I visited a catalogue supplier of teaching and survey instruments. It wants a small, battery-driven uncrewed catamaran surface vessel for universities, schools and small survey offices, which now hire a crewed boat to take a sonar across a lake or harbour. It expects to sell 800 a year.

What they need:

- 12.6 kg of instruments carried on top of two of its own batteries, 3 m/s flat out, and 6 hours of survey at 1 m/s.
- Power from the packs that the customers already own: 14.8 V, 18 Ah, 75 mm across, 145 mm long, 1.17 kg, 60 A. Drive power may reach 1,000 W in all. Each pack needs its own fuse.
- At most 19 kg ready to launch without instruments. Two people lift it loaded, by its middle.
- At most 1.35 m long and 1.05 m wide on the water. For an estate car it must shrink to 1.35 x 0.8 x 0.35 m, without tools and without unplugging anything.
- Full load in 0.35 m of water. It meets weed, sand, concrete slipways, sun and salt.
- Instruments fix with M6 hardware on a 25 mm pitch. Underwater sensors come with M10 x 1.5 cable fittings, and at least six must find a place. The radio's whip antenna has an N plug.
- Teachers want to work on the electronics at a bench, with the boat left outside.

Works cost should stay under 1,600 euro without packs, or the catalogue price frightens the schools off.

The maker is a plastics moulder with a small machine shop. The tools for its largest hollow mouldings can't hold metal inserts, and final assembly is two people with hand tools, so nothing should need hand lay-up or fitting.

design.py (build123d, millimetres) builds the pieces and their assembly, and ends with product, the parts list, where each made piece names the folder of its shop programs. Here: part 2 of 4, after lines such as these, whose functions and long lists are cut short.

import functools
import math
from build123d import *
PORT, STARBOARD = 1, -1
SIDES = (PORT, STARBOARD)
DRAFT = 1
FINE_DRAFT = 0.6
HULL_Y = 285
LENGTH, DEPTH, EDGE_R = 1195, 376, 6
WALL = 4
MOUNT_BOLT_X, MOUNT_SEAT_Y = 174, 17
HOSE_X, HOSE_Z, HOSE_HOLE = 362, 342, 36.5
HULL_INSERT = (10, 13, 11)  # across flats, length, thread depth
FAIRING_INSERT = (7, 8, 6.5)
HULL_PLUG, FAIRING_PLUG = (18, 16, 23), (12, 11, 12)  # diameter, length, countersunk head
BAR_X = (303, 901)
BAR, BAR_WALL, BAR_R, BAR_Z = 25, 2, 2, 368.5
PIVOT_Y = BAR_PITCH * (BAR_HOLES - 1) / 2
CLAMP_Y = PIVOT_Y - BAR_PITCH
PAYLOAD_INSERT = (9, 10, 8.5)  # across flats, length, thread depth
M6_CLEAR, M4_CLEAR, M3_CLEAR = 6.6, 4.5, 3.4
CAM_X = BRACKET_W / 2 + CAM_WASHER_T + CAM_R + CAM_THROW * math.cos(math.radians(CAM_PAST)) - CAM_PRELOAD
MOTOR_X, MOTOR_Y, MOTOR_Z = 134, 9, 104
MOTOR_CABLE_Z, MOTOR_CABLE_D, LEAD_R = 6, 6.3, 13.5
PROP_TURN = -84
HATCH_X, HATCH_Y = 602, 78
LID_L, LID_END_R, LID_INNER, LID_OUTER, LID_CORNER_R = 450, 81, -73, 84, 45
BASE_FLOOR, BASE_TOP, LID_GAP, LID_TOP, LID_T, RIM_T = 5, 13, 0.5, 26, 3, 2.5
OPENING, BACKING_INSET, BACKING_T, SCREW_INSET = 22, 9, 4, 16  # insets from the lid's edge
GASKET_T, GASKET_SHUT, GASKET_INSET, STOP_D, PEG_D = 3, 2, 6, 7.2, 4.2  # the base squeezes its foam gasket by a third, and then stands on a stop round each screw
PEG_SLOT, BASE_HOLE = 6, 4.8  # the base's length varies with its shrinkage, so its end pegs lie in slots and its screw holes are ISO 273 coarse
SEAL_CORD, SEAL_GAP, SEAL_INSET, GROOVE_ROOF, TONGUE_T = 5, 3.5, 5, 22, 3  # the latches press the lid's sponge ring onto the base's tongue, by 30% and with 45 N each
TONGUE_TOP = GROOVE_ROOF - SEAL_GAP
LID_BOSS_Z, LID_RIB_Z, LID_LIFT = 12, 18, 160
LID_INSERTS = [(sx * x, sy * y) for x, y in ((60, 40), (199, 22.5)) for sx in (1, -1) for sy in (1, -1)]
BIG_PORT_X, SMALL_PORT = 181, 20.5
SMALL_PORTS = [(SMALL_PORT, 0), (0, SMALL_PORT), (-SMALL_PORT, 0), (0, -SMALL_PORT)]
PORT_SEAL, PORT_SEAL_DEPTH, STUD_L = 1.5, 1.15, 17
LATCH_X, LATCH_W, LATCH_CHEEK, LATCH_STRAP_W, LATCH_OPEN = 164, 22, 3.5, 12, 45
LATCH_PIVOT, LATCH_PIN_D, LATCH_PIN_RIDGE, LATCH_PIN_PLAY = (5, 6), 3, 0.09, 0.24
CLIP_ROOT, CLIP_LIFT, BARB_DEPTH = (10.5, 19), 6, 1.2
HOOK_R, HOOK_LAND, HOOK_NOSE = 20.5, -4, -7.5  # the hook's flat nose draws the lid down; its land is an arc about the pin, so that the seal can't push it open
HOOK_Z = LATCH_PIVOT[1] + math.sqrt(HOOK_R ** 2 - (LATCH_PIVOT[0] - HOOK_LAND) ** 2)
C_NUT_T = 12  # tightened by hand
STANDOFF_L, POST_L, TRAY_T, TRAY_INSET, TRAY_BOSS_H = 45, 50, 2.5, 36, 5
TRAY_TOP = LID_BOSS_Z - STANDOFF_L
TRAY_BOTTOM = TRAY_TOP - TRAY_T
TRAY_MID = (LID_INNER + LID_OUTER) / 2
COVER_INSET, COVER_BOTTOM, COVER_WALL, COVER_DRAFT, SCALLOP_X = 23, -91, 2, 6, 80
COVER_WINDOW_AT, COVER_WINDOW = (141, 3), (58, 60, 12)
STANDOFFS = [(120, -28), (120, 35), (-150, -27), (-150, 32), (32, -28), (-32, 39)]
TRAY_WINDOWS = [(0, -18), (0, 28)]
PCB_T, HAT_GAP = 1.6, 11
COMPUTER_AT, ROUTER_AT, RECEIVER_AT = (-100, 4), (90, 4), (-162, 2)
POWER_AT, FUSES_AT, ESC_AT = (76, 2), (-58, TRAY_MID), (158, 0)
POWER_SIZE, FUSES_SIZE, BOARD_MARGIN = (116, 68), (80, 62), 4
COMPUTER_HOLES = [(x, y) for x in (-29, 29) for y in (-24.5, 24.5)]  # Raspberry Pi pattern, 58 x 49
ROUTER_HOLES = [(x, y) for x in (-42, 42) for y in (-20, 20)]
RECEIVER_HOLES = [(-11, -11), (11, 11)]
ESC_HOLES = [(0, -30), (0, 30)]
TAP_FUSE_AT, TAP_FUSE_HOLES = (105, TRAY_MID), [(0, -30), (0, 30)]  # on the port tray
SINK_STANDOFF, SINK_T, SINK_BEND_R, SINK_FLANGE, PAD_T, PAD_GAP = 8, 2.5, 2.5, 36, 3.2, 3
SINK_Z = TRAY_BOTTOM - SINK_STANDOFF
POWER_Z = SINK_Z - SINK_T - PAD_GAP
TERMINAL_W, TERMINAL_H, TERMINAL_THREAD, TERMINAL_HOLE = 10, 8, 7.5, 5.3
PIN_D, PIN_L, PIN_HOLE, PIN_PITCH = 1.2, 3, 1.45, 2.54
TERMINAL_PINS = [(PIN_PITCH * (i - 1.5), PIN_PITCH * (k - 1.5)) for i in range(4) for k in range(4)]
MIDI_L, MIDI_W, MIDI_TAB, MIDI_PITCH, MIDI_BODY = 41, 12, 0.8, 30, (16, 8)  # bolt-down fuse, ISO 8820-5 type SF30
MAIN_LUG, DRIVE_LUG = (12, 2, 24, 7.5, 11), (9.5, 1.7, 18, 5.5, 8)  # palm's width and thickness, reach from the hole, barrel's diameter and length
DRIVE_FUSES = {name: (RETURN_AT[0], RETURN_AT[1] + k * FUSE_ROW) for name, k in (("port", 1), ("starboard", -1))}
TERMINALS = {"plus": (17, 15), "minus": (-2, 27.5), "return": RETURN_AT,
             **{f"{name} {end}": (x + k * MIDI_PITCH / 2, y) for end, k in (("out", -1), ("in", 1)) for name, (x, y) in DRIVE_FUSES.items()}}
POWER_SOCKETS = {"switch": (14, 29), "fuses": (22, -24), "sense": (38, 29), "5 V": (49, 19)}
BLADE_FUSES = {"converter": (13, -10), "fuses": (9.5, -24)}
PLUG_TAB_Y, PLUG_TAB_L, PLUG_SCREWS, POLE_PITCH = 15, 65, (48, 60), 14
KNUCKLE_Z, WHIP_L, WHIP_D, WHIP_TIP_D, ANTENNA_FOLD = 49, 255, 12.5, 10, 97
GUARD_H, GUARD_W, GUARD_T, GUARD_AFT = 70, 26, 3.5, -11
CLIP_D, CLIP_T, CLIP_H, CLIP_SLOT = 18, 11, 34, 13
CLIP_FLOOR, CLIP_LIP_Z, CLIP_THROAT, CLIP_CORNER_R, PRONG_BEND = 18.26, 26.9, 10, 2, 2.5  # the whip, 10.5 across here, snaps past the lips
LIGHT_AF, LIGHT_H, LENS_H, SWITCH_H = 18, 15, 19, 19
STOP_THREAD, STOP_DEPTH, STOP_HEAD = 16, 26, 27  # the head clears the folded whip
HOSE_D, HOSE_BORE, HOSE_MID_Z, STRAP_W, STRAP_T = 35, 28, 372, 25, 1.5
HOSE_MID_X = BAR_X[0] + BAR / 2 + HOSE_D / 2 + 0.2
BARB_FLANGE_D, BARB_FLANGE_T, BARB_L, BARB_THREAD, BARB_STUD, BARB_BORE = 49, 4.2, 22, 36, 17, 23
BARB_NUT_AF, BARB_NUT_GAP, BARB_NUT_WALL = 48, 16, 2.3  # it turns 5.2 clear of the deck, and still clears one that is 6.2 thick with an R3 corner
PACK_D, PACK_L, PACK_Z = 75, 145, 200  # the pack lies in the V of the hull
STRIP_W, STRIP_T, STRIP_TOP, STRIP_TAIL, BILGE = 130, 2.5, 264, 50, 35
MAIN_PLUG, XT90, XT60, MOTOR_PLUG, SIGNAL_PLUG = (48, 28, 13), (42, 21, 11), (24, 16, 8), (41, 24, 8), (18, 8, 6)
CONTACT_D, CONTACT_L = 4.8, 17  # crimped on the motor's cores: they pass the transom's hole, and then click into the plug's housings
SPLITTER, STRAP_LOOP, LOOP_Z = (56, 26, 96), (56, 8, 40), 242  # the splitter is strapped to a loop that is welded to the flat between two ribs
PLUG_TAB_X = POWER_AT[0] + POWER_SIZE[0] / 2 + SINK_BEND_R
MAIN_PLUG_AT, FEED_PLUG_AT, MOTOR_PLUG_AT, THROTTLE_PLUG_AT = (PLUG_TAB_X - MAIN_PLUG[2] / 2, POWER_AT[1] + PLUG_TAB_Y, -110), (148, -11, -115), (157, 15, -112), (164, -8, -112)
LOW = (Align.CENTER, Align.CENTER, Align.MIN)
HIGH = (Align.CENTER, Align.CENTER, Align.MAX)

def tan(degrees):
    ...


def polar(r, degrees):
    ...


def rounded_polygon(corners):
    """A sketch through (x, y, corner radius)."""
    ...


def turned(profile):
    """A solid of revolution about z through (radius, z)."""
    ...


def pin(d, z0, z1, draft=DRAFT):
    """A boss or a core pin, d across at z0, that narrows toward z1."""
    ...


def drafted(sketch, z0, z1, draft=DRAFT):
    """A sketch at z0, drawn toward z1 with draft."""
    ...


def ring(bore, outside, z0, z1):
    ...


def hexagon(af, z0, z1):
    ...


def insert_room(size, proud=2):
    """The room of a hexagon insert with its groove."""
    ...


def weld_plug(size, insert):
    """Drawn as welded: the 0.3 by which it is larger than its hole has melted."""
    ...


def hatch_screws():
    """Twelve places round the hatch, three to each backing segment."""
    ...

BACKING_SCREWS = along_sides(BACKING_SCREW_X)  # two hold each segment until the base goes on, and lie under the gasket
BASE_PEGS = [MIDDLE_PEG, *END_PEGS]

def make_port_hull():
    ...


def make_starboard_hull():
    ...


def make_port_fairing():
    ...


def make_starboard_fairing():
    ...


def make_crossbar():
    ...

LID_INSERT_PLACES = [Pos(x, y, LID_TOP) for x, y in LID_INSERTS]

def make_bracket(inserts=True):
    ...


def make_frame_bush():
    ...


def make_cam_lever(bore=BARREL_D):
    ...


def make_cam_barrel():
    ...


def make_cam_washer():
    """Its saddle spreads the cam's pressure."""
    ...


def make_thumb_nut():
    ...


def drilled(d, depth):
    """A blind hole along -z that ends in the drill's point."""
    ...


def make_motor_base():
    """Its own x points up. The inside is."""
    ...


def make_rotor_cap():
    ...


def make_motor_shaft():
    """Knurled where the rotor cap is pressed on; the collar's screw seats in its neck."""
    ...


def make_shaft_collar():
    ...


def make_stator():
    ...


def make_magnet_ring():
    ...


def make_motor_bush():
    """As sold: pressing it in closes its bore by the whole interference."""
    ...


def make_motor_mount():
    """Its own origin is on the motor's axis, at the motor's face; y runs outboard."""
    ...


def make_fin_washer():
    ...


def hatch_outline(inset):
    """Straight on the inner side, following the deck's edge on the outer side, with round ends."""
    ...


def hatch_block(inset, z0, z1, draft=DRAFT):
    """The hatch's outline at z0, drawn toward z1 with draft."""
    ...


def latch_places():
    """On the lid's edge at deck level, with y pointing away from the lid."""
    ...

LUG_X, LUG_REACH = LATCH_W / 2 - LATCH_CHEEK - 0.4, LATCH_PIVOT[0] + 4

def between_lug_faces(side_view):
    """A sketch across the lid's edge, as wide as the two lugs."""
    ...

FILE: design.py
def pin_slots():
    """Open downward, so that the mould's core forms them."""
    (y, z), r = LATCH_PIVOT, (LATCH_PIN_D + LATCH_PIN_PLAY) / 2
    mouth = r + z * tan(DRAFT)
    with BuildSketch() as slot:
        with BuildLine():
            Polyline((y - r, z), (y - mouth, 0), (y + mouth, 0), (y + r, z))
            ThreePointArc((y + r, z), (y, z + r), (y - r, z))
        make_face()
    return between_lug_faces(slot.sketch)


def latch_lugs():
    """The pin runs under two hooks, which take the latch's pull, and over a saddle between them."""
    z = LATCH_PIVOT[1]
    saddle = z - (LATCH_PIN_D + LATCH_PIN_PLAY) / 2
    with BuildPart() as lugs:
        add(between_lug_faces(rounded_polygon([(-1.5, 0, 0), (LUG_REACH, 0, 0), (LUG_REACH - 0.2, z + 4, 3.7), (-1.5, z + 5.5, 0)])))
        with BuildSketch(Plane.YZ):
            Polygon((-1.5, 0), (LUG_REACH, 0), (LUG_REACH - 0.1, saddle), (-1.5, saddle), align=None)
        extrude(amount=LUG_X - 2, both=True)
        with BuildSketch():  # pad for the latch's heel
            with Locations((0, -0.85)):
                Rectangle(LATCH_W + 2, 2.3)
        extrude(amount=10, taper=FINE_DRAFT)
        add(pin_slots(), mode=Mode.SUBTRACT)
    return lugs.part


@functools.cache
def make_hatch_base():
    with BuildPart() as channel:
        add(hatch_block(RIM_T, 0, BASE_TOP - RIM_T))
        add(hatch_block(GASKET_INSET + 0.3, BASE_TOP - RIM_T, GASKET_SHUT), mode=Mode.SUBTRACT)
    with BuildPart() as tongue:  # pilots the lid, and presses into its O-ring
        for inset, lean, mode in ((SEAL_INSET - TONGUE_T / 2, 1, Mode.ADD), (SEAL_INSET + TONGUE_T / 2, -1, Mode.SUBTRACT)):
            for further, z in ((0, BASE_TOP), (0.1, TONGUE_TOP - 0.5), (0.6, TONGUE_TOP)):
                with BuildSketch(Plane.XY.offset(z)):
                    add(hatch_outline(inset + lean * further))
            loft(ruled=True, mode=mode)
    with BuildPart() as base:
        add(hatch_block(0, 0, BASE_TOP))
        add(channel.part, mode=Mode.SUBTRACT)
        add(hatch_block(GASKET_INSET + 3.2, BASE_TOP, BASE_FLOOR), mode=Mode.SUBTRACT)
        add(hatch_block(OPENING, BASE_FLOOR, GASKET_SHUT), mode=Mode.SUBTRACT)
        add(tongue.part)
        with Locations(*latch_places()):
            add(latch_lugs())
        with Locations(*BASE_PEGS):  # locate it in the deck
            add(turned([(0, GASKET_SHUT), (PEG_D / 2, GASKET_SHUT), (PEG_D / 2 - 0.06, 2 - WALL), (PEG_D / 2 - 0.6, 1 - WALL), (0, 1 - WALL)]))
        with Locations(*hatch_screws()):
            add(pin(STOP_D, GASKET_SHUT, 0))
            Cylinder(BASE_HOLE / 2, BASE_TOP, align=LOW, mode=Mode.SUBTRACT)
    return base.part


def gasket_holes():
    return [(STOP_D, at) for at in hatch_screws()] + [(PEG_D, at) for at in BASE_PEGS]


def make_hatch_gasket():
    with BuildPart() as gasket:  # closed-cell EPDM foam
        with BuildSketch():
            add(hatch_outline(GASKET_INSET))
            add(hatch_outline(OPENING), mode=Mode.SUBTRACT)
            for d, at in gasket_holes():
                with Locations(at):
                    Circle(d / 2, mode=Mode.SUBTRACT)
        extrude(amount=GASKET_T)
    return gasket.part


def backing_segment(sy):
    """A quarter of the ring under the deck, which takes the base's screws."""
    with BuildPart() as segment:
        with BuildSketch():
            add(hatch_outline(BACKING_INSET))
            add(hatch_outline(OPENING), mode=Mode.SUBTRACT)
            with Locations((1 + LID_L / 2, sy * 51)):
                Rectangle(LID_L, 100, mode=Mode.INTERSECT)
            with Locations(*hatch_screws()):
                Circle(2, mode=Mode.SUBTRACT)  # M4
            with Locations(*BACKING_SCREWS):
                Circle(1.5, mode=Mode.SUBTRACT)  # M3
        extrude(amount=BACKING_T / 2, both=True)
    return segment.part


def make_outer_backing():
    return backing_segment(1)

def make_inner_backing():
    return backing_segment(-1)


def latch_strap():
    """The springy clip, as seen along the lid's edge. Its barb keeps the latch shut until the tab is pressed."""
    top, tip = LID_TOP, LID_TOP - BARB_DEPTH
    return rounded_polygon([(13.3, 9.5, 0), (12.6, 17, 12), (8.6, 26.5, 8), (2, top + 3.2, 6), (-10.5, top + 3.2, 0), (-10.7, top + 0.3, 0), (-9, tip, 0), (-6.5, tip, 0), (-6.3, top, 0), (3.2, top, 3),
                            (7.2, 23.6, 5), (10.4, 16.6, 10), (10.9, 9.5, 0)])


def hook_seat():
    """The recess in the lid for a cheek's hook, as seen along the lid's edge."""
    with BuildSketch() as seat:
        Polygon((HOOK_NOSE - 1.6, LID_TOP + 1), (HOOK_NOSE - 1, HOOK_Z - 0.3), (1, HOOK_Z - 0.3), (1, LID_TOP + 1), align=None)
        with Locations(LATCH_PIVOT):
            Circle(HOOK_R, mode=Mode.SUBTRACT)
    return seat.sketch


@functools.cache
def make_latch():
    y, z = LATCH_PIVOT
    half, inner = LATCH_W / 2, LATCH_W / 2 - LATCH_CHEEK
    heel, throat = (y - 1.3, z - 5.35), (0.3, z + math.sqrt(HOOK_R ** 2 - (y - 0.3) ** 2))
    with BuildSketch() as cheek:
        with BuildLine():
            Polyline(throat, (0.5, 9.5), (0.8, 4), heel, (8.5, 1.6), (13.5, 9.5), (12.9, 18), (8.5, 27.5), (-5, 34.5), (HOOK_NOSE - 0.2, LID_TOP + 0.5), (HOOK_NOSE, HOOK_Z), (HOOK_LAND, HOOK_Z))
            RadiusArc((HOOK_LAND, HOOK_Z), throat, HOOK_R)
        make_face()
        for corner, r in (((0.8, 4), 2), ((8.5, 1.6), 3), ((12.9, 18), 10), ((8.5, 27.5), 8), ((-5, 34.5), 1), ((HOOK_NOSE, HOOK_Z), 0.4), (throat, 1)):
            fillet(cheek.vertices().sort_by_distance(corner)[0], r)
    with BuildPart() as gussets:  # from the clip up to its tab
        with BuildSketch(Plane.YZ):
            Polygon((3, LID_TOP + 1.5), (2.5, LID_TOP + 5), (-7, 39), (-7, LID_TOP + 1.5), align=None)
        extrude(amount=half, both=True)
        with BuildSketch(Plane.XZ):
            with Locations((4.6, 0), (-4.6, 0)):
                Polygon((-1, LID_TOP), (1, LID_TOP), (0.75, 40), (-0.75, 40), align=None)
        extrude(amount=20, both=True, mode=Mode.INTERSECT)
    with BuildPart() as latch:
        with BuildSketch(Plane.YZ):  # cheeks, which hook over the lid and hold it down
            add(cheek.sketch)
        extrude(amount=half, both=True)
        with BuildSketch(Plane.XZ):
            Polygon((-inner - 0.1, 0), (inner + 0.1, 0), (inner - 0.2, 27), (inner - 0.05, 36), (0.05 - inner, 36), (0.2 - inner, 27), align=None)
        extrude(amount=20, both=True, mode=Mode.SUBTRACT)
        with BuildSketch(Plane.YZ):  # bridge between the cheeks
            Polygon((13.5, 9.5), (13.4, 11), (12.9, 14.5), (11.2, 14.5), (11.3, 9.5), align=None)
        extrude(amount=half - 1, both=True)
        with BuildSketch(Plane.YZ):
            add(latch_strap())
        extrude(amount=LATCH_STRAP_W / 2, both=True)
        with BuildSketch(Plane.YZ):  # thumb tab, with three ribs
            add(rounded_polygon([(-6.35, LID_TOP + 0.3, 0), (-6.5, 41, 0.8), (-8.4, 41, 0.8), (-8.5, 38, 0), (-9, 37.5, 0), (-9.1, 35, 0), (-9.6, 34.5, 0), (-9.7, 32, 0), (-10.2, 31.5, 0), (-10.4, LID_TOP + 0.3, 0)]))
        tab = extrude(amount=9, both=True, mode=Mode.PRIVATE)
        with BuildSketch(Plane.XZ):
            add(rounded_polygon([(-6.3, LID_TOP, 0), (6.3, LID_TOP, 0), (6, 41, 2), (-6, 41, 2)]))
        add(tab & extrude(amount=20, both=True, mode=Mode.PRIVATE))
        add(gussets.part)
        with Locations((0, y, z)):
            Cylinder(LATCH_PIN_D / 2, 2 * LATCH_W, rotation=(0, 90, 0), mode=Mode.SUBTRACT)
        with Locations((half, 5.5, 22), (-half, 5.5, 22)):
            Cylinder(1.5, 2, rotation=(0, 90, 0), mode=Mode.SUBTRACT)
    return latch.part


LID_PORTS = [(*p, 10) for p in SMALL_PORTS] + [(BIG_PORT_X, 0, 14), (-BIG_PORT_X, 0, 14)]


@functools.cache
def make_lid(inserts=True):
    under = LID_TOP - LID_T
    rim = BASE_TOP + LID_GAP
    with BuildPart() as groove:  # grips the O-ring, and clears the tongue by 1 mm a side
        add(hatch_block(SEAL_INSET - SEAL_CORD / 2, rim, GROOVE_ROOF))
        add(hatch_block(SEAL_INSET + SEAL_CORD / 2 - 0.15, GROOVE_ROOF, rim), mode=Mode.SUBTRACT)
    with BuildPart() as ribs:
        section = [(-1.1, under), (-1, LID_RIB_Z), (1, LID_RIB_Z), (1.1, under)]
        with BuildSketch(Plane.XZ):
            with Locations(*[(x, 0) for x in (-120, -60, 60, 120)]):
                Polygon(*section, align=None)
        extrude(amount=100, both=True)
        with BuildSketch(Plane.YZ.offset(60), Plane.YZ.offset(-120)):
            Polygon(*section, align=None)
        extrude(amount=60)
        add(hatch_block(9, under, LID_RIB_Z), mode=Mode.INTERSECT)
    with BuildPart() as lid:
        add(hatch_block(0, rim, LID_TOP))
        fillet(lid.edges().group_by(Axis.Z)[-1], 2.5)
        add(groove.part, mode=Mode.SUBTRACT)
        add(hatch_block(10, rim, under), mode=Mode.SUBTRACT)
        add(ribs.part)
        add([Pos(x, y) * pin(15, under, LID_BOSS_Z) for x, y in LID_INSERTS])
        add([Pos(x, y) * pin(10, under, LID_BOSS_Z) for x, y in STANDOFFS])
        if inserts:
            add([place * insert_room(PAYLOAD_INSERT) for place in LID_INSERT_PLACES], mode=Mode.SUBTRACT)
        with Locations(*[(x, y, LID_BOSS_Z) for x, y in STANDOFFS]):
            Cylinder(2.5, 10, align=LOW, mode=Mode.SUBTRACT)
        for x, y, d in LID_PORTS:
            with Locations((x, y, LID_TOP)):
                Cylinder(d / 2 + 0.1, LID_T, align=HIGH, mode=Mode.SUBTRACT)
                Cylinder(d / 2 + 1.95, PORT_SEAL_DEPTH, align=HIGH, mode=Mode.SUBTRACT)
        for place in latch_places():  # recesses for the latch's barb and hooks
            with BuildSketch(Plane(place * Plane.YZ.location)):
                Polygon((-5.95, LID_TOP + 0.2), (-11.3, LID_TOP + 0.2), (-9.3, LID_TOP - BARB_DEPTH - 0.2), (-6.2, LID_TOP - BARB_DEPTH - 0.2), align=None)
            extrude(amount=LATCH_STRAP_W / 2 + 0.7, both=True, mode=Mode.SUBTRACT)
            for sx in (1, -1):
                with BuildSketch(Plane(place * Plane.YZ.location).offset(sx * (LATCH_STRAP_W / 2 + 0.5))):
                    add(hook_seat())
                extrude(amount=sx * (LATCH_CHEEK + 2), mode=Mode.SUBTRACT)
    return lid.part


def make_starboard_lid():
    """The same moulding, with one small port bored out for the stop button."""
    with BuildPart() as lid:
        add(make_lid())
        with Locations((*SMALL_PORTS[STOP_PORT], LID_TOP)):
            Cylinder(STOP_THREAD / 2 + 0.1, 2 * LID_T, align=HIGH, mode=Mode.SUBTRACT)
    return lid.part


def make_lid_seal():
    with BuildPart() as seal:
        path = hatch_outline(SEAL_INSET).wire().moved(Pos(0, 0, TONGUE_TOP + SEAL_GAP / 2))
        with BuildSketch(Plane(path @ 0, z_dir=path % 0)):
            Circle(SEAL_CORD / 2)
        sweep(path=path)
    return seal.part


def board_holes(size):
    return [(sx * (size[0] / 2 - BOARD_MARGIN), sy * (size[1] / 2 - BOARD_MARGIN)) for sx in (1, -1) for sy in (1, -1)]


def shifted(at, holes):
    return [(at[0] + x, at[1] + y) for x, y in holes]


COMPUTER_SCREWS = shifted(COMPUTER_AT, COMPUTER_HOLES)
UPPER_SCREWS = shifted(ROUTER_AT, ROUTER_HOLES) + shifted(RECEIVER_AT, RECEIVER_HOLES)
POWER_SCREWS = shifted(POWER_AT, board_holes(POWER_SIZE))
LOWER_SCREWS = shifted(FUSES_AT, board_holes(FUSES_SIZE)) + shifted(ESC_AT, ESC_HOLES)
TAP_SCREWS = shifted(TAP_FUSE_AT, TAP_FUSE_HOLES)
STACK_PILOT, BOARD_PILOT = (1.85, 5.9), (2.4, 8.6)  # diameter, depth
POST_TOP = COVER_BOTTOM + COVER_WALL + POST_L


@functools.cache
def make_tray():
    """Boards sit on bosses on both of its sides. The hole pattern is."""
    with BuildPart() as tray:
        add(hatch_block(TRAY_INSET, TRAY_BOTTOM, TRAY_TOP + 4))
        add(hatch_block(TRAY_INSET + 2, TRAY_TOP + 4, TRAY_TOP), mode=Mode.SUBTRACT)
        for places, root, way, (pilot, depth) in ((COMPUTER_SCREWS, TRAY_TOP, 1, STACK_PILOT), (UPPER_SCREWS, TRAY_TOP, 1, BOARD_PILOT), (TAP_SCREWS + LOWER_SCREWS, TRAY_BOTTOM, -1, BOARD_PILOT)):
            tip = root + way * TRAY_BOSS_H
            add([Pos(x, y) * pin(6.2, root, tip) for x, y in places])
            if depth > TRAY_BOSS_H + TRAY_T:  # the boss carries on behind the plate
                add([Pos(x, y) * pin(6.2, root - way * TRAY_T, tip - way * (depth + 1.4)) for x, y in places])
            add([Pos(x, y) * pin(pilot, tip, tip - way * depth, FINE_DRAFT) for x, y in places], mode=Mode.SUBTRACT)
        add(Pos(0, TRAY_MID) * pin(10, TRAY_BOTTOM, POST_TOP))
        add(Pos(0, TRAY_MID) * pin(M4_CLEAR + 0.1, POST_TOP, TRAY_TOP), mode=Mode.SUBTRACT)
        with BuildSketch(Plane.XY.offset(TRAY_TOP)):
            with Locations(*STANDOFFS):
                Circle(M4_CLEAR / 2)
            with Locations(*POWER_SCREWS):
                Circle(M3_CLEAR / 2)
            with Locations(*TRAY_WINDOWS):
                RectangleRounded(28, 18, 5)
        extrude(amount=-TRAY_T, mode=Mode.SUBTRACT)
    return tray.part


def cover_body(inset):
    top = LID_BOSS_Z
    with BuildPart() as body:
        add(hatch_block(COVER_INSET + inset, top, COVER_BOTTOM + inset, COVER_DRAFT))
        fillet(body.edges().group_by(Axis.Z)[0], 8 - inset)
        for place in (Pos(sx * SCALLOP_X, y) * Rot(0, 0, turn) for sx in (1, -1) for y, turn in ((LID_INNER, 180), (LID_OUTER - 2.4, -3.4 * sx))):
            deep = -COVER_INSET - 7 - inset
            with BuildSketch(Plane(place).offset(top + 1)):
                add(rounded_polygon([(-22 - inset / 3, deep, 6 + inset), (22 + inset / 3, deep, 6 + inset), (42 + inset / 3, deep + 14, 0), (-42 - inset / 3, deep + 14, 0)]))
            extrude(amount=top - COVER_BOTTOM - 10, dir=(place * Pos(0, -tan(DRAFT), -1)).position - place.position, mode=Mode.SUBTRACT)
    return body.part


@functools.cache
def make_cover():
    with BuildPart() as cover:
        add(cover_body(0))
        add(cover_body(COVER_WALL), mode=Mode.SUBTRACT)
        with BuildSketch(Plane.XY.offset(COVER_BOTTOM)):
            with Locations((0, TRAY_MID)):
                Circle(M4_CLEAR / 2)
            with Locations(*[(sx * COVER_WINDOW_AT[0], COVER_WINDOW_AT[1]) for sx in (1, -1)]):
                RectangleRounded(*COVER_WINDOW)
        extrude(amount=COVER_WALL, mode=Mode.SUBTRACT)
    return cover.part


def bare_board(size):
    with BuildPart() as board:
        with BuildSketch():
            RectangleRounded(*size, 3)
            with Locations(*board_holes(size)):
                Circle(1.6, mode=Mode.SUBTRACT)
        extrude(amount=PCB_T)
    return board.part


def make_power_board():
    with BuildPart() as board:
        add(bare_board(POWER_SIZE))
        with Locations(*TERMINALS.values()), Locations(*TERMINAL_PINS):
            Cylinder(PIN_HOLE / 2, PCB_T, align=LOW, mode=Mode.SUBTRACT)
    return board.part


def bent_flange(start, height):
    """The section of a flange of the heat sink, from where its bend starts."""
    with BuildSketch() as flange:
        with Locations((start, SINK_BEND_R + SINK_T)):
            Circle(SINK_BEND_R + SINK_T)
            Circle(SINK_BEND_R, mode=Mode.SUBTRACT)
            Rectangle(height, height, align=(Align.MIN, Align.MAX), mode=Mode.INTERSECT)
        with Locations((start + SINK_BEND_R, SINK_BEND_R + SINK_T)):
            Rectangle(SINK_T, height - SINK_BEND_R - SINK_T, align=Align.MIN)
    return flange.sketch


def make_heat_sink():
    """Two flanges shed the power switch's heat, and a tab at its end takes the pull on the main plug."""
    length, width = POWER_SIZE
    tab = Plane((0, PLUG_TAB_Y, 0), x_dir=(-1, 0, 0), z_dir=(0, 1, 0))
    with BuildPart() as sink:
        with BuildSketch():
            Rectangle(length, width)
            with Locations(*board_holes(POWER_SIZE)):
                Circle(M3_CLEAR / 2, mode=Mode.SUBTRACT)
        extrude(amount=SINK_T)
        for side in SIDES:
            with BuildSketch(Plane((0, 0, 0), x_dir=(0, side, 0), z_dir=(side, 0, 0))):
                add(bent_flange(width / 2, SINK_FLANGE))
            extrude(amount=length / 2, both=True)
        with BuildSketch(tab):
            add(bent_flange(length / 2, PLUG_TAB_L))
        extrude(amount=MAIN_PLUG[1] / 2, both=True)
        with Locations(*[Pos(-length / 2, PLUG_TAB_Y, z) * Rot(0, -90, 0) for z in PLUG_SCREWS]):
            Cylinder(M3_CLEAR / 2, 2 * (SINK_BEND_R + SINK_T), align=LOW, mode=Mode.SUBTRACT)
    return sink.part


def make_thermal_pad():
    """Cut away round the spacers and the soldered leads. The terminals' pins locate it."""
    length, width = POWER_SIZE
    room = 3 * PIN_PITCH + PIN_D + 0.2
    windows = [(at, (room, room)) for at in TERMINALS.values()] + [(at, (15, 8)) for at in BLADE_FUSES.values()] + [(at, (10, 10)) for at in board_holes(POWER_SIZE)]
    windows += [(POWER_SOCKETS[name], size) for name, size in (("switch", (8, 5)), ("fuses", (11, 11)), ("sense", (10, 5)), ("5 V", (10, 6)))]
    with BuildPart() as pad:
        with BuildSketch():
            Rectangle(length - 2, width - 2)
            for (x, y), (w, h) in windows:
                notch = width / 2 - abs(y) - h / 2 < 5
                with Locations((x, y + notch * math.copysign(5, y))):
                    Rectangle(w, h + 10 * notch, mode=Mode.SUBTRACT)
        extrude(amount=PAD_T)
    return pad.part


def make_terminal():
    with BuildPart() as terminal:
        Box(TERMINAL_W, TERMINAL_W, TERMINAL_H, align=LOW)
        with Locations(*TERMINAL_PINS):
            Cylinder(PIN_D / 2, PIN_L, align=HIGH)
        with Locations((0, 0, TERMINAL_H)):
            Cylinder(2.5, TERMINAL_THREAD, align=HIGH, mode=Mode.SUBTRACT)  # M5
    return terminal.part


def make_drive_fuse():
    with BuildPart() as fuse:
        with BuildSketch():
            RectangleRounded(MIDI_L, MIDI_W, 3)
            with GridLocations(MIDI_PITCH, 0, 2, 1):
                Circle(TERMINAL_HOLE / 2, mode=Mode.SUBTRACT)
        extrude(amount=MIDI_TAB)
        with Locations((0, 0, MIDI_TAB / 2)):
            Box(MIDI_BODY[0], MIDI_W, MIDI_BODY[1])
    return fuse.part


def lug(width, thick, reach, barrel, crimp):
    """A crimped tube lug, sleeved up to its palm; the wire leaves along +x."""
    palm = TERMINAL_W / 2 + 1
    with BuildPart() as part:
        with BuildSketch():
            Circle(width / 2)
            Rectangle(palm, width, align=(Align.MIN, Align.CENTER))
            Circle(TERMINAL_HOLE / 2, mode=Mode.SUBTRACT)
        extrude(amount=thick)
        for x, (w, h), r in ((palm, (width, thick), thick / 4), (reach - crimp, (barrel, barrel), 0.45 * barrel), (reach, (barrel, barrel), 0.45 * barrel)):
            with BuildSketch(Plane.YZ.offset(x)):
                with Locations((0, h / 2)):
                    RectangleRounded(w, h, r)
        loft(ruled=True)
    return part.part


def make_fuse_board():
    return bare_board(FUSES_SIZE)


# ---------------------------------------------------------------- fittings of the lids and the stern

BLANK_M10, BLANK_M14, ADAPTER, LIGHT_BODY = (10, 16, 6), (14, 20, 8), (14, 20, 3), (14, LIGHT_AF, LIGHT_H)  # thread, across flats, head
BLANK_DIMPLE, RELIEF_W, RELIEF_DEPTH = (8, 2.5), 2.5, 1
SEAL_WASHER_T, ADAPTER_RECESS = 1, 16.5
LIGHT_SPIGOT, LIGHT_BORE = (13, 4), 7


def fitting_profile(size):
    """A stud with a thread relief under a head whose corners are turned off."""
    d, af, head = size
    r = 0.55 * af
    return [(0, -STUD_L), (d / 2 - 1, -STUD_L), (d / 2, 1 - STUD_L), (d / 2, -RELIEF_W), (d / 2 - RELIEF_DEPTH, -RELIEF_W), (d / 2 - RELIEF_DEPTH, 0), (r, 0), (r, head - 0.6), (r - 0.6, head), (0, head)]


def fitting(size):
    with BuildPart() as part:
        add(turned(fitting_profile(size)))
        add(hexagon(size[1], -STUD_L, size[2]), mode=Mode.INTERSECT)
    return part.part


def blank(size):
    with BuildPart() as part:
        add(fitting(size))
        add(Pos(0, 0, size[2]) * drilled(*BLANK_DIMPLE), mode=Mode.SUBTRACT)
    return part.part


def make_small_blank():
    return blank(BLANK_M10)


def make_large_blank():
    return blank(BLANK_M14)


def make_stern_adapter():
    """M14 outside, and tapped M10 right through for a sensor's penetrator, whose washer lies in the recess. It is this low so that the sensor's cable can turn under the fairing."""
    with BuildPart() as adapter:
        add(fitting(ADAPTER))
        Cylinder(5, 80, mode=Mode.SUBTRACT)  # M10
        with Locations((0, 0, ADAPTER[2])):
            Cylinder(ADAPTER_RECESS / 2, SEAL_WASHER_T, align=HIGH, mode=Mode.SUBTRACT)
    return adapter.part


def make_light_body():
    with BuildPart() as body:
        add(fitting(LIGHT_BODY))
        with Locations((0, 0, LIGHT_H)):
            Cylinder(LIGHT_SPIGOT[0] / 2, LIGHT_SPIGOT[1], align=LOW)
        Cylinder(LIGHT_BORE / 2, 80, mode=Mode.SUBTRACT)
    return body.part


def make_light_lens():
    with BuildPart() as lens:
        add(pin(LIGHT_AF, 0, LENS_H, 2))
        fillet(lens.edges().sort_by(Axis.Z)[-1], 2.5)
        add(pin(LIGHT_SPIGOT[0] + 0.25, 0, LENS_H - 2), mode=Mode.SUBTRACT)
    return lens.part


def make_light_emitter():
    with BuildPart() as emitter:
        add(hexagon(9, 0, 12))
        Cylinder(LIGHT_BORE / 2 - 0.05, 8, align=HIGH)
    return emitter.part


def c_nut(thread, af, gap, bore, flutes=6):
    """Open on one side, so that it slips over a cable."""
    with BuildPart() as nut:
        for z in (0, C_NUT_T):
            with BuildSketch(Plane.XY.offset(z)) as grip:
                RegularPolygon(af / 2 - z * tan(DRAFT), flutes, major_radius=False, rotation=180 / flutes)
                fillet(grip.vertices(), 2)
        loft(ruled=True)
        with BuildSketch(Plane.XY.offset(C_NUT_T)):
            Rectangle(af, gap, align=(Align.MIN, Align.CENTER))
        extrude(amount=-C_NUT_T, taper=DRAFT, mode=Mode.SUBTRACT)
        add(pin(bore, C_NUT_T, 0) if bore else pin(thread, 0, C_NUT_T, 0), mode=Mode.SUBTRACT)
    return nut.part


def make_small_c_nut(bore=None):
    return c_nut(10, 16, 7, bore)


def make_large_c_nut(bore=None):
    return c_nut(14, 20, 7, bore)


def make_barb_nut(bore=None):
    with BuildSketch() as pockets:  # between its two walls
        Circle(BARB_NUT_AF / 2 - BARB_NUT_WALL + 0.3)
        Circle(BARB_THREAD / 2 + BARB_NUT_WALL - 0.3, mode=Mode.SUBTRACT)
        with PolarLocations(0, 12, start_angle=15):
            Rectangle(BARB_NUT_AF, 2, align=(Align.MIN, Align.CENTER), mode=Mode.SUBTRACT)
        Polygon((0, 0), polar(BARB_NUT_AF, -45), polar(BARB_NUT_AF, 45), align=None, mode=Mode.SUBTRACT)
        with Locations(*[polar((BARB_THREAD + BARB_NUT_AF) / 4, angle) for angle in (35, -35)]):
            Circle(1.1)
    with BuildPart() as nut:
        add(c_nut(BARB_THREAD, BARB_NUT_AF, BARB_NUT_GAP, bore, 12))
        add(drafted(pockets.sketch, C_NUT_T, BARB_NUT_WALL), mode=Mode.SUBTRACT)
    return nut.part


CLIP_PROFILE = [(0, -STUD_L), (4, -STUD_L), (5, 1 - STUD_L), (5, 0), (CLIP_D / 2, 0), (CLIP_D / 2, CLIP_H - 1), (CLIP_D / 2 - 1, CLIP_H), (0, CLIP_H)]
CLIP_FOOT, CLIP_BLEND = 2, 4


def clip_slot():
    """Between the two prongs, each with a round lip that springs over the whip."""
    with BuildSketch() as slot:
        with Locations((0, CLIP_FLOOR)):
            Rectangle(CLIP_SLOT, CLIP_H - CLIP_FLOOR + 6, align=(Align.CENTER, Align.MIN))
        with Locations((CLIP_SLOT / 2, CLIP_LIP_Z), (-CLIP_SLOT / 2, CLIP_LIP_Z)):
            Circle((CLIP_SLOT - CLIP_THROAT) / 2, mode=Mode.SUBTRACT)
        fillet([v for v in slot.vertices() if v.Y < CLIP_H and abs(v.X) > CLIP_SLOT / 2 - 0.1], CLIP_CORNER_R)
    return slot.sketch


def make_antenna_clip():
    with BuildPart() as clip:
        add(turned(CLIP_PROFILE))
        with BuildSketch(Plane.XZ):
            for sx in (1, -1):
                add(rounded_polygon([(sx * CLIP_T / 2, CLIP_FOOT, CLIP_BLEND), (sx * CLIP_D, CLIP_FOOT, 0), (sx * CLIP_D, 50, 0), (sx * CLIP_T / 2, 50, 0)][::sx]))
        extrude(amount=CLIP_D, both=True, mode=Mode.SUBTRACT)
        with BuildSketch(Plane.YZ):
            add(clip_slot())
        extrude(amount=CLIP_D, both=True, mode=Mode.SUBTRACT)
    return clip.part


GUARD_FRONT = [(42, 0), (41, 5), (15, GUARD_H)]
GUARD_SCREWS = [(x - BIG_PORT_X, y) for x, y in LID_INSERTS if x > BIG_PORT_X]
GUARD_FOOT = 6


def guard_foot_top():
    return Plane((GUARD_SCREWS[0][0] + 5, 0, GUARD_FOOT), z_dir=(-tan(FINE_DRAFT), 0, 1))


def guard_sole_pocket():
    pocket = rounded_polygon([(13.5, -16, 2), (38, -17, 2), (41, 0, 30), (38, 17, 2), (13.5, 16, 2)])
    return drafted(pocket, 0, 3, 2)


@functools.cache
def make_antenna_guard():
    """Its own origin is on the antenna's axis; x runs forward."""
    aft, top, half = GUARD_AFT, GUARD_H, GUARD_W / 2
    with BuildPart() as wall:  # sloping front, which flares out to the foot
        with BuildSketch(Plane.XZ):
            add(rounded_polygon([(*GUARD_FRONT[0], 0), (*GUARD_FRONT[1], 0), (*GUARD_FRONT[2], 11.5), (7, top - 0.1, 0), (7, top - GUARD_T + 0.1, 0), (12.5, top - GUARD_T - 0.1, 8), (37.2, 5, 0), (37.5, 0, 0)]))
        extrude(amount=40, both=True)
        with BuildSketch(Plane.YZ):
            add(rounded_polygon([(-21, 0, 0), (21, 0, 0), (21, 4, 0), (half, 19, 25), (half, top + 0.2, 2.5), (-half, top + 0.2, 2.5), (-half, 19, 25), (-21, 4, 0)]))
        extrude(amount=50, mode=Mode.INTERSECT)
    with BuildPart() as cheeks:  # with the fingers that flank the knuckle
        with BuildSketch(Plane.XZ):
            add(rounded_polygon([(11.5, 1, 0), (39.5, 1, 0), (39.5, 5, 0), (14.1, top - 1, 10.5), (aft, top - 1.5, 1.5), (aft, 58.3, 1.5), (10.5, 57.7, 8), (10.5, 41.3, 8), (aft, 40.7, 1.5), (aft, 29.5, 1.5), (11.5, 28.5, 7)]))
        extrude(amount=half, both=True)
        with BuildSketch():
            for sy in (1, -1):
                add(rounded_polygon([(aft, sy * (half - GUARD_T), 0), (45, sy * (half - GUARD_T - 0.65), 0), (45, sy * half, 0), (aft, sy * (half - 0.65), 0)][::sy]))
        extrude(amount=top, mode=Mode.INTERSECT)
    plan = [(35, -33, 9), (45.5, 0, 65), (35, 33, 9)]  # follows the end of the lid
    with BuildPart() as guard:
        with BuildSketch():  # foot
            add(rounded_polygon([(9, -31, 8), *plan, (9, 31, 8)]))
            Circle(12, mode=Mode.SUBTRACT)
        extrude(amount=GUARD_FOOT + 1)
        split(bisect_by=guard_foot_top(), keep=Keep.BOTTOM)
        add(wall.part)
        add(cheeks.part)
        with BuildSketch():
            add(rounded_polygon([(-17, -29, 0), *plan, (-17, 29, 0)]))
        extrude(amount=2 * top, mode=Mode.INTERSECT)
        with Locations(*GUARD_SCREWS):
            Cylinder(M6_CLEAR / 2, GUARD_FOOT + 1, align=LOW, mode=Mode.SUBTRACT)
        add(guard_sole_pocket(), mode=Mode.SUBTRACT)
        front = guard.faces().filter_by(GeomType.PLANE).filter_by(lambda face: face.normal_at().X > 0.7).sort_by(SortBy.AREA)[-1]
        fillet(front.edges().sort_by(SortBy.LENGTH)[-2:], 1)
    return guard.part


def make_antenna_socket():
    with BuildPart() as socket:  # N-type jack, 5/8-24 thread
        add(turned([(0, -22), (3, -22), (3, -STUD_L), (7, -STUD_L), (7, 0), (10.5, 0), (10.5, 2.5), (7, 2.5), (7, 7), (7.9375, 7), (7.9375, 17), (4, 17), (4, 10), (0, 10)]))
    return socket.part


def make_antenna_plug():
    with BuildPart() as plug:  # N-type plug
        add(turned([(7.9375, 8), (9.5, 8), (10, 8.5), (10, 23), (8.5, 25), (0, 25), (0, 17), (7.9375, 17)]))
        add(ring(17, 24, 17.5, 25) - hexagon(18, 17, 26), mode=Mode.SUBTRACT)  # spanner flats
    return plug.part


def make_antenna_foot():
    with BuildPart() as foot:
        with Locations((0, 0, 25)):
            Cylinder(WHIP_D / 2, KNUCKLE_Z - 33, align=LOW)
        with BuildSketch(Plane.XZ):
            with Locations((0, KNUCKLE_Z - 5)):
                SlotCenterToCenter(10, 10, rotation=90)
        extrude(amount=2.5, both=True)
        with Locations((0, 0, KNUCKLE_Z)):
            Cylinder(1.5, WHIP_D - 1, rotation=(90, 0, 0))
    return foot.part


def make_antenna_whip():
    with BuildPart() as whip:
        with Locations((0, 0, -6)):
            Cone(WHIP_D / 2, WHIP_TIP_D / 2, WHIP_L + 6, align=LOW)
        split(bisect_by=Plane((WHIP_TIP_D / 2, 0, WHIP_L - 7.5), z_dir=(-0.6, 0, -0.8)))
        with BuildSketch(Plane.XZ):
            with Locations((0, WHIP_L / 2)):
                SlotCenterToCenter(WHIP_L, WHIP_D + 0.2, rotation=90)
        extrude(amount=WHIP_D, both=True, mode=Mode.INTERSECT)
        Box(2 * WHIP_D, 5.04, 16, mode=Mode.SUBTRACT)
        Cylinder(1.53, 2 * WHIP_D, rotation=(90, 0, 0), mode=Mode.SUBTRACT)
        for z in (12, 16, 20):
            add(turned([(5.7, z), (7, z), (7, z + 1.2), (5.7, z + 1.2)]), mode=Mode.SUBTRACT)
    return whip.part


def make_switch_body():
    with BuildPart() as body:
        add(fitting((10, 16, SWITCH_H)))
        with Locations((0, 0, SWITCH_H)):
            Cylinder(4, 12, align=HIGH, mode=Mode.SUBTRACT)
    return body.part

def make_switch_knob():
    with BuildPart() as knob:
        add(turned([(0, -11), (3.97, -11), (3.97, 0.1), (8.5, 0.1), (9, 0.6), (9, 5.4), (8.4, 6), (0, 6)]))
        with PolarLocations(9.2, 24):
            Cylinder(0.6, 14, mode=Mode.SUBTRACT)
    return knob.part


def make_stop_button():
    r = STOP_HEAD / 2
    return turned([(0, -STOP_DEPTH), (7.5, -STOP_DEPTH), (7.5, -12), (STOP_THREAD / 2, -12), (STOP_THREAD / 2, 0), (10, 0), (10, 9), (r, 11), (r, 18), (r - 3, 22), (0, 22)])


def make_cable_gland():
    with BuildPart() as gland:
        add(fitting((10, 16, 12)))
        add(hexagon(14, 13, 19))
        Cylinder(6, 14, align=LOW)
        Cylinder(MOTOR_CABLE_D / 2 + 0.1, 80, mode=Mode.SUBTRACT)
    return gland.part


# ---------------------------------------------------------------- cross hose

HOSE_END = HULL_Y - BARB_FLANGE_T - 1
HOSE_BEND = HULL_Y - BARB_L - 2


def hose_half(side):
    bend, way = (HOSE_X, side * HOSE_BEND, HOSE_Z), (0, -side, 0)
    with BuildPart() as hose:
        with BuildLine() as path:
            Line((HOSE_X, side * HOSE_END, HOSE_Z), bend)
            Spline(bend, (HOSE_MID_X, 0, HOSE_MID_Z), tangents=[way, way])
        with BuildSketch(Plane((HOSE_X, side * HOSE_END, HOSE_Z), z_dir=way)):
            Circle(HOSE_D / 2)
            Circle(HOSE_BORE / 2, mode=Mode.SUBTRACT)
        sweep(path=path.wire())
    return hose.part


def make_hose_strap():
    r, x0, x1 = HOSE_D / 2 + 0.1, BAR_X[0] - BAR / 2, HOSE_MID_X + HOSE_D / 2 + 0.1
    loop = rounded_polygon([(x0, BAR_Z - BAR / 2, 1.5), (x1, HOSE_MID_Z - r - 0.7, r - 0.2), (x1, HOSE_MID_Z + r + 3.8, r - 0.2), (x0, BAR_Z + BAR / 2, 1.5)])
    with BuildPart() as strap:
        with BuildSketch(Plane.XZ):
            add(loop)
            offset(amount=STRAP_T)
            add(loop, mode=Mode.SUBTRACT)
        extrude(amount=STRAP_W / 2, both=True)
    return strap.part


BARB_SEAL = (39.3, 2.62)  # O-ring size 129


def make_hose_barb():
    """Its own z runs from the hull's wall into the channel."""
    r, t, stud, flange = HOSE_BORE / 2, BARB_FLANGE_T, BARB_THREAD / 2, BARB_FLANGE_D / 2
    ridges = [p for z in (8, 15) for p in ((r, z - 0.1), (r + 0.6, z), (r, z + 5))]
    with BuildPart() as barb:
        add(turned([(stud - 3.6, -BARB_STUD), (stud - 1.3, -BARB_STUD), (stud, 1.3 - BARB_STUD), (stud, 0), (19.2, 0), (19.3, 2), (22.7, 2), (22.8, 0), (flange, 0), (flange, t - 0.2), (r, t), *ridges,
                    (r - 1, BARB_L), (BARB_BORE / 2 + 0.3, BARB_L), (BARB_BORE / 2, 3), (stud - 3.9, -1)]))
    return barb.part


def make_hose_clamp():
    with BuildPart() as clamp:
        add(turned([(HOSE_D / 2 - 0.1, -4.5), (HOSE_D / 2 + 0.7, -4.5), (HOSE_D / 2 + 0.7, 4.5), (HOSE_D / 2 - 0.1, 4.5)]))
        with PolarLocations(HOSE_D / 2 + 0.7, 25, start_angle=30, angular_range=200):  # the thread that the worm drives
            Box(0.8, 1, 5, mode=Mode.SUBTRACT)
        with Locations((HOSE_D / 2 + 4.5, 0, 0)):
            Cylinder(4.3, 16, rotation=(90, 0, 0))
        with Locations(Pos(HOSE_D / 2 + 4.5, 0, 0) * Rot(90, 0, 0)):
            add(hexagon(7, 7, 14))
        with Locations((HOSE_D / 2 + 4.5, -14, 0)):
            Box(1.2, 3, 9, mode=Mode.SUBTRACT)
    return clamp.part


# ---------------------------------------------------------------- bought electronics

def module(size, holes, hole_d, parts, shift=0):
    """A bought board with its larger parts: (x, y, length, width, height)."""
    with BuildPart() as board:
        with BuildSketch():
            with Locations((shift, 0)):
                RectangleRounded(*size, 3)
            with Locations(*holes):
                Circle(hole_d / 2, mode=Mode.SUBTRACT)
        extrude(amount=PCB_T)
        for x, y, length, width, height in parts:
            with Locations((x, y, PCB_T)):
                Box(length, width, height, align=LOW)
    return board.part


def make_computer():
    return module((85, 56), COMPUTER_HOLES, 2.7, [(43, 18, 21, 16, 13.5), (45, -1, 17, 14, 15.5), (45, -19, 17, 14, 15.5), (-3, 4, 15, 15, 7), (0, 24.5, 51, 5, HAT_GAP)], 10)


def make_autopilot():
    return module((65, 56), COMPUTER_HOLES, 2.7, [(0, -21, 42, 8, 8.5), (-14, 22, 12, 6, 5), (0, 22, 10, 6, 5), (14, 22, 12, 6, 5), (27, 0, 6, 22, 5), (0, 0, 6, 6, 1.2), (-12, 0, 5, 5, 1.2)])


def make_router():
    return module((95, 50), ROUTER_HOLES, 3.2, [(-37, 0, 21, 16, 13.5), (8, 0, 44, 34, 5), (40, 0, 8, 7, 6)])


def make_receiver():
    return module((30, 30), RECEIVER_HOLES, 3.2, [(0, 0, 15, 15, 6), (-11, 8, 5, 10, 4)])


def make_speed_controller():
    return module((34, 68), ESC_HOLES, 3.2, [(0, 0, 32, 50, 8), *[(x, 0, 1.6, 44, 16) for x in range(-14, 15, 4)]])


def make_tap_fuse():
    return module((12, 68), TAP_FUSE_HOLES, 3.2, [(0, 0, 11, 24, 14), (0, 0, 4, 11, 20)])


def make_battery():
    with BuildPart() as pack:
        Cylinder(PACK_D / 2, PACK_L, align=LOW)
        fillet(pack.edges().filter_by(GeomType.CIRCLE), 5)
    return pack.part


def make_battery_strip():
    """A sling round the pack's axis: it is stuck to the flat between two ribs, runs under the pack, and is stuck again to the bilge."""
    def sling(r):
        seat, tail = Vector(*polar(r, BILGE - 90)), Vector(*polar(STRIP_TAIL, BILGE))
        return (-r, STRIP_TOP - PACK_Z), (-r, 0), seat, seat + tail

    outer, inner = sling(PACK_D / 2 + STRIP_T), sling(PACK_D / 2)
    with BuildPart() as strip:
        with BuildSketch(Plane.YZ):
            with BuildLine():
                Polyline(outer[1], outer[0], inner[0], inner[1])
                Polyline(outer[2], outer[3], inner[3], inner[2])
                for side in (outer, inner):
                    RadiusArc(side[1], side[2], side[1][0])
            make_face()
        extrude(amount=STRIP_W / 2, both=True)
    return strip.part


def plug_pair(length, width, height):
    """A keyed plug in its socket, with the cable's way along x."""
    with BuildPart() as plug:
        with BuildSketch(Plane.YZ) as key:
            Rectangle(width, height)
            chamfer(key.vertices().group_by(Axis.X)[-1], height / 4)
        extrude(amount=length / 2, both=True)
    return plug.part


def make_main_plug():
    """The lid's half has two screw holes between its poles."""
    with BuildPart() as plug:
        add(plug_pair(*MAIN_PLUG))
        with Locations(*[(MAIN_PLUG_AT[2] - SINK_Z + z, 0) for z in PLUG_SCREWS]):
            Cylinder(M3_CLEAR / 2, 2 * MAIN_PLUG[2], mode=Mode.SUBTRACT)
    return plug.part


CONTACT_PLACES = [Pos(MOTOR_PLUG[0] / 2 - 1, k * MOTOR_PLUG[2]) * Rot(0, -90, 0) for k in (-1, 0, 1)]


def make_motor_plug():
    """Three dovetailed housings a side. Those of the motor's half take its contacts from behind."""
    with BuildPart() as plug:
        add(plug_pair(*MOTOR_PLUG))
        with Locations(*CONTACT_PLACES):
            Cylinder(CONTACT_D / 2 + 0.1, 2 * CONTACT_L, mode=Mode.SUBTRACT)
        with Locations(*[(0, sy * MOTOR_PLUG[2] / 2, sz * MOTOR_PLUG[2] / 2) for sy in (1, -1) for sz in (1, -1)]):
            Box(MOTOR_PLUG[0], 0.5, 1, mode=Mode.SUBTRACT)
    return plug.part


def make_splitter():
    """A sealed box of bolt-down fuses, whose cover, toward +y, comes off with two screws."""
    length, width, height = SPLITTER
    with BuildPart() as box:
        Box(length, width, height)
        fillet(box.edges().filter_by(Axis.Y), 4)
        with BuildSketch(Plane.XZ.offset(-width / 4)):
            Rectangle(length + 2, height + 2)
            RectangleRounded(length - 1, height - 1, 3.5, mode=Mode.SUBTRACT)
        extrude(amount=0.6, mode=Mode.SUBTRACT)
        with Locations(*[Pos(k * (length / 2 - 6), width / 2, k * (height / 2 - 6)) * Rot(-90, 0, 0) for k in (1, -1)]):
            Cylinder(2.75, 2, align=LOW)
    return box.part


def make_strap_loop():
    """Its own y runs from the hull's wall."""
    length, thick, height = STRAP_LOOP
    with BuildPart() as loop:
        Box(length, thick, height, align=(Align.CENTER, Align.MIN, Align.CENTER))
        fillet(loop.edges().filter_by(Axis.Y), 4)
        with Locations((0, thick / 2)):
            Box(length, STRAP_T, STRAP_W + 0.4, mode=Mode.SUBTRACT)
    return loop.part


def make_splitter_strap():
    """Through the loop and round the splitter, from the loop's origin."""
    near, far = (STRAP_LOOP[1] + STRAP_T) / 2, STRAP_LOOP[1] + SPLITTER[1]
    with BuildPart() as strap:
        with BuildSketch(), Locations((0, (near + far) / 2)):
            RectangleRounded(SPLITTER[0] + 2 * STRAP_T, far - near + 2 * STRAP_T, STRAP_T)
            Rectangle(SPLITTER[0], far - near, mode=Mode.SUBTRACT)
        extrude(amount=STRAP_W / 2, both=True)
    return strap.part


# ---------------------------------------------------------------- standard parts

def screw(d, length, head_d, head_h, key, dome=False, flange=0):
    with BuildPart() as part:
        shank = [(0, -length), (0.4 * d, -length), (d / 2, 0.1 * d - length), (d / 2, 0)]
        rim = [(flange / 2, 0), (flange / 2, 0.17 * d), (head_d / 2, 0.17 * d)] if flange else [(head_d / 2, 0), (head_d / 2, (0.15 if dome else 0.9) * head_h)]
        with BuildSketch(Plane.XZ):
            with BuildLine():
                crown = (0.36 * d if dome else 0.45 * head_d, head_h)
                Polyline(crown, (0, head_h), *shank, *rim)
                RadiusArc(rim[-1], crown, -0.6 * head_d) if dome else Line(rim[-1], crown)
            make_face()
        revolve(axis=Axis.Z)
        add(hexagon(key, head_h, 0.45 * head_h), mode=Mode.SUBTRACT)
    return part.part


def cap_screw(d, length):
    return screw(d, length, *{3: (5.5, 3, 2.5), 4: (7, 4, 3), 6: (10, 6, 5)}[d])


def terminal_screw(length):
    """M5, with a captive conical washer 1 thick."""
    return screw(5, length - 1, 8.5, 6, 4, flange=10)


def button_screw(d, length, flange=0):
    return screw(d, length, *{4: (7.6, 2.2, 2.5), 6: (10.5, 3.3, 4)}[d], dome=True, flange=flange)


def countersunk_screw(d, length):
    head = 1.12 * d
    with BuildPart() as part:
        add(turned([(0, -length), (0.4 * d, -length), (d / 2, 0.1 * d - length), (d / 2, d / 2 - head), (head, 0), (0, 0)]))
        add(hexagon(2 * d / 3, 0, -1.1), mode=Mode.SUBTRACT)
    return part.part


def tapping_screw(d, length):
    with BuildPart() as part:
        add(turned([(0, -length), (0.1 * d, -length), (d / 2, 0.8 * d - length), (d / 2, 0), (0.95 * d, 0), (0.95 * d, 0.45 * d), (0.62 * d, 0.83 * d), (0, 0.83 * d)]))
        with Locations((0, 0, 0.83 * d)):
            for turn in (0, 90):
                Box(d, 0.2 * d, 0.8 * d, rotation=(0, 0, turn), mode=Mode.SUBTRACT)
    return part.part


def nylon_lock_nut(d):
    af, body, height = {3: (5.5, 2.4, 4), 6: (10, 5.2, 7)}[d]
    r, edge = d / 2, 0.062 * af
    with BuildPart() as nut:
        add(turned([(r, 0), (af / 2, 0), (0.58 * af, edge), (0.58 * af, body - edge), (af / 2, body), (r, body)]))
        add(hexagon(af, 0, body), mode=Mode.INTERSECT)
        add(turned([(r, body), (0.47 * af, body), (0.47 * af, height - 0.07 * af), (0.4 * af, height), (r, height)]))
    return nut.part


def blind_insert(d, size):
    with BuildPart() as insert:
        add(insert_room(size, proud=0))
        Cylinder(d / 2, size[2], align=HIGH, mode=Mode.SUBTRACT)
    return insert.part


def standoff(length, stud, d=4, af=7, depth=10):
    """With the stud along +z."""
    with BuildPart() as part:
        add(hexagon(af, 0, -length))
        Cylinder(d / 2, stud, align=LOW)
        with Locations((0, 0, -length)):
            Cylinder(d / 2, depth, align=LOW, mode=Mode.SUBTRACT)
    return part.part


def o_ring(bore, cord):
    with BuildPart() as part:
        Torus((bore + cord) / 2, cord / 2)
    return part.part


def rod(d, z0, z1):
    return turned([(0, z0), (0.4 * d, z0), (d / 2, z0 + 0.1 * d), (d / 2, z1 - 0.1 * d), (0.4 * d, z1), (0, z1)])


def grooved_pin(d, length, ridge):
    """The ridges beside its grooves are drawn as one band."""
    with BuildPart() as part:
        add(rod(d, 0, length))
        add(rod(d + ridge, length / 2, length))
    return part.part


def set_screw():
    with BuildPart() as part:
        add(turned([(0, -4), (1.15, -4), (1.5, -3.64), (1.5, 0), (0, 0)]))
        add(hexagon(1.5, 0, -1.5), mode=Mode.SUBTRACT)
    return part.part


# ---------------------------------------------------------------- places

NAME = {PORT: "port", STARBOARD: "starboard"}
CORNERS = [(side, x, 1 if x == BAR_X[1] else -1) for side in SIDES for x in BAR_X]  # hull, bar, and the way its levers face
UP, DOWN, FORWARD, AFT = (0, 0, 1), (0, 0, -1), (1, 0, 0), (-1, 0, 0)
FLIP, END_FOR_END, UPRIGHT, HANGING = Rot(180, 0, 0), Rot(0, 180, 0), Rot(0, 0, 90) * Rot(0, 90, 0), Rot(0, 90, 0)


def on_hull(side, place=Location()):
    """A place given on the port hull, carried over to either hull."""
    at, z, x = place.position, place.z_axis.direction, place.x_axis.direction
    return Plane((at.X, side * (HULL_Y + at.Y), at.Z), x_dir=(x.X, side * x.Y, x.Z), z_dir=(z.X, side * z.Y, z.Z)).location


def facing(side):
    return Rot(0, 0, 90 - 90 * side)


def on_wall(side, x, z):
    """On the inside of a hull's flat wall, with y pointing away from it."""
    return Pos(x, side * (HULL_Y + WALL), z) * facing(side)


def hatch(side, x=0, y=0, z=0):
    return Pos(HATCH_X, side * (HULL_Y + HATCH_Y), DEPTH) * facing(side) * Pos(x, y, z)


def bracket(side, x):
    return Pos(x, side * PIVOT_Y, BAR_Z) * facing(side)


def across_bar(side, x, out, y, reach):
    """On the pivot or the clamp rod, so far from the bar's middle, with z pointing away from the bar."""
    return Pos(x + out * reach, side * y, BAR_Z) * Rot(0, math.copysign(90, out * reach), 0)


def lever(side, x, out):
    return Plane((x + out * CAM_X, side * CLAMP_Y, BAR_Z), x_dir=(out, 0, 0), z_dir=(0, 0, side * out)).location


def motor(side, z=0):
    return Pos(MOTOR_X - z, side * (HULL_Y + MOTOR_Y), MOTOR_Z) * Rot(0, -90, 0)


def rotor(side):
    return motor(side) * Rot(0, 0, -side * PROP_TURN)


def mount(side):
    return Pos(MOTOR_X, side * (HULL_Y + MOTOR_Y), MOTOR_Z) * Rot(90 - 90 * side, 0, 0)


def mount_bolt(side, y):
    return on_hull(side, Pos(MOUNT_BOLT_X, y, MOTOR_Z) * Rot(-90, 0, 0))


def barb(side, z=0):
    return on_hull(side, Pos(HOSE_X, -z, HOSE_Z) * Rot(90, 0, 0))


def antenna(z=0):
    return Pos(HATCH_X + BIG_PORT_X, -HULL_Y - HATCH_Y, DEPTH + LID_TOP + z)


def lid_port(side, k, z=0):
    return hatch(side, *LID_PORTS[k][:2], LID_TOP + z)


CLIP_PORT, SWITCH_PORT, STOP_PORT, LIGHT_PORT = 0, 1, 3, 4
SMALL_FITTINGS = [(side, k) for side in SIDES for k in range(4) if (side, k) != (STARBOARD, STOP_PORT)]
LATCHES = [(side, hatch(side) * place) for side in SIDES for place in latch_places()]
QUARTERS = [(side, sx) for side in SIDES for sx in (1, -1)]
UPPER_Z, LOWER_Z = TRAY_TOP + TRAY_BOSS_H, TRAY_BOTTOM - TRAY_BOSS_H
HAT_Z = UPPER_Z + PCB_T + HAT_GAP
ADAPTER_H = ADAPTER[2]


def power_board(x=0, y=0, z=0):
    """A place of the power switch board, in the starboard hatch."""
    return Pos(*POWER_AT, POWER_Z) * END_FOR_END * Pos(x, y, z)


def on_terminal(name, z=0):
    return power_board(*TERMINALS[name], PCB_T + TERMINAL_H + z)


def aimed(place, target):
    """The place, turned about its z until its x points at the target."""
    way = Vector(*target[:2]) - Vector(place.position.X, place.position.Y)
    return Plane(place.position, x_dir=way, z_dir=place.z_axis.direction).location


def pole(plug, size, k, pitch):
    """Where a lead enters the top of a plug; k is 1 for the pole toward +y and -1 for the one toward -y."""
    return plug[0], plug[1] + k * pitch / 2, plug[2] + size[0] / 2


MAIN_POLES = {k: pole(MAIN_PLUG_AT, MAIN_PLUG, -k, POLE_PITCH) for k in (1, -1)}
FEED_POLES = {k: pole(FEED_PLUG_AT, XT60, k, 7.2) for k in (1, -1)}
ESC_POLES = {k: (ESC_AT[0] + 9, ESC_AT[1] - 31 - 2.7 * k, LOWER_Z - PCB_T) for k in (1, -1)}
# Each lug and the far end of its lead. The two of the return lie back to back
MAIN_LEADS = [(aimed(on_terminal(name), MAIN_POLES[k]), MAIN_POLES[k], k) for name, k in (("plus", 1), ("minus", -1))]
DRIVE_LEADS = [(aimed(place, end), end, k) for place, end, k in ((on_terminal("port out", MIDI_TAB), FEED_POLES[1], 1), (on_terminal("starboard out", MIDI_TAB), ESC_POLES[1], 1),
                                                                 (on_terminal("return", DRIVE_LUG[1]) * FLIP, FEED_POLES[-1], -1), (on_terminal("return", DRIVE_LUG[1]), ESC_POLES[-1], -1))]
LUG_STACKS = {"plus": MAIN_LUG[1], "minus": MAIN_LUG[1], "return": 2 * DRIVE_LUG[1], **{f"{name} out": MIDI_TAB + DRIVE_LUG[1] for name in DRIVE_FUSES}}
PLUG_SCREW_PLACES = [Pos(PLUG_TAB_X, MAIN_PLUG_AT[1], SINK_Z - z) * HANGING for z in PLUG_SCREWS]

if __name__ == "__main__":
    port_hull, starboard_hull, port_fairing, starboard_fairing = make_port_hull(), make_starboard_hull(), make_port_fairing(), make_starboard_fairing()
    crossbar, frame_bracket, frame_bush, cam_lever, cam_barrel = make_crossbar(), make_bracket(), make_frame_bush(), make_cam_lever(), make_cam_barrel()
    cam_washer, thumb_nut, motor_mount, fin_washer, motor_base = make_cam_washer(), make_thumb_nut(), make_motor_mount(), make_fin_washer(), make_motor_base()
    stator, magnet_ring, rotor_cap, motor_shaft, motor_bush, shaft_collar = make_stator(), make_magnet_ring(), make_rotor_cap(), make_motor_shaft(), make_motor_bush(), make_shaft_collar()
    hatch_base, hatch_gasket, outer_backing, inner_backing, latch = make_hatch_base(), make_hatch_gasket(), make_outer_backing(), make_inner_backing(), make_latch()
    lid, lid_seal, tray, cover, fuse_board, speed_controller = make_lid(), make_lid_seal(), make_tray(), make_cover(), make_fuse_board(), make_speed_controller()
    small_blank, large_blank, small_c_nut, large_c_nut, stern_adapter = make_small_blank(), make_large_blank(), make_small_c_nut(), make_large_c_nut(), make_stern_adapter()
    cable_gland, hose_barb, barb_nut, hose_clamp, battery, battery_strip = make_cable_gland(), make_hose_barb(), make_barb_nut(), make_hose_clamp(), make_battery(), make_battery_strip()
    hull_insert, fairing_insert, payload_insert, lid_insert = blind_insert(6, HULL_INSERT), blind_insert(4, FAIRING_INSERT), blind_insert(6, PAYLOAD_INSERT), ring(4, 5, -8, 0)
    hull_plug, fairing_plug = weld_plug(HULL_PLUG, HULL_INSERT), weld_plug(FAIRING_PLUG, FAIRING_INSERT)
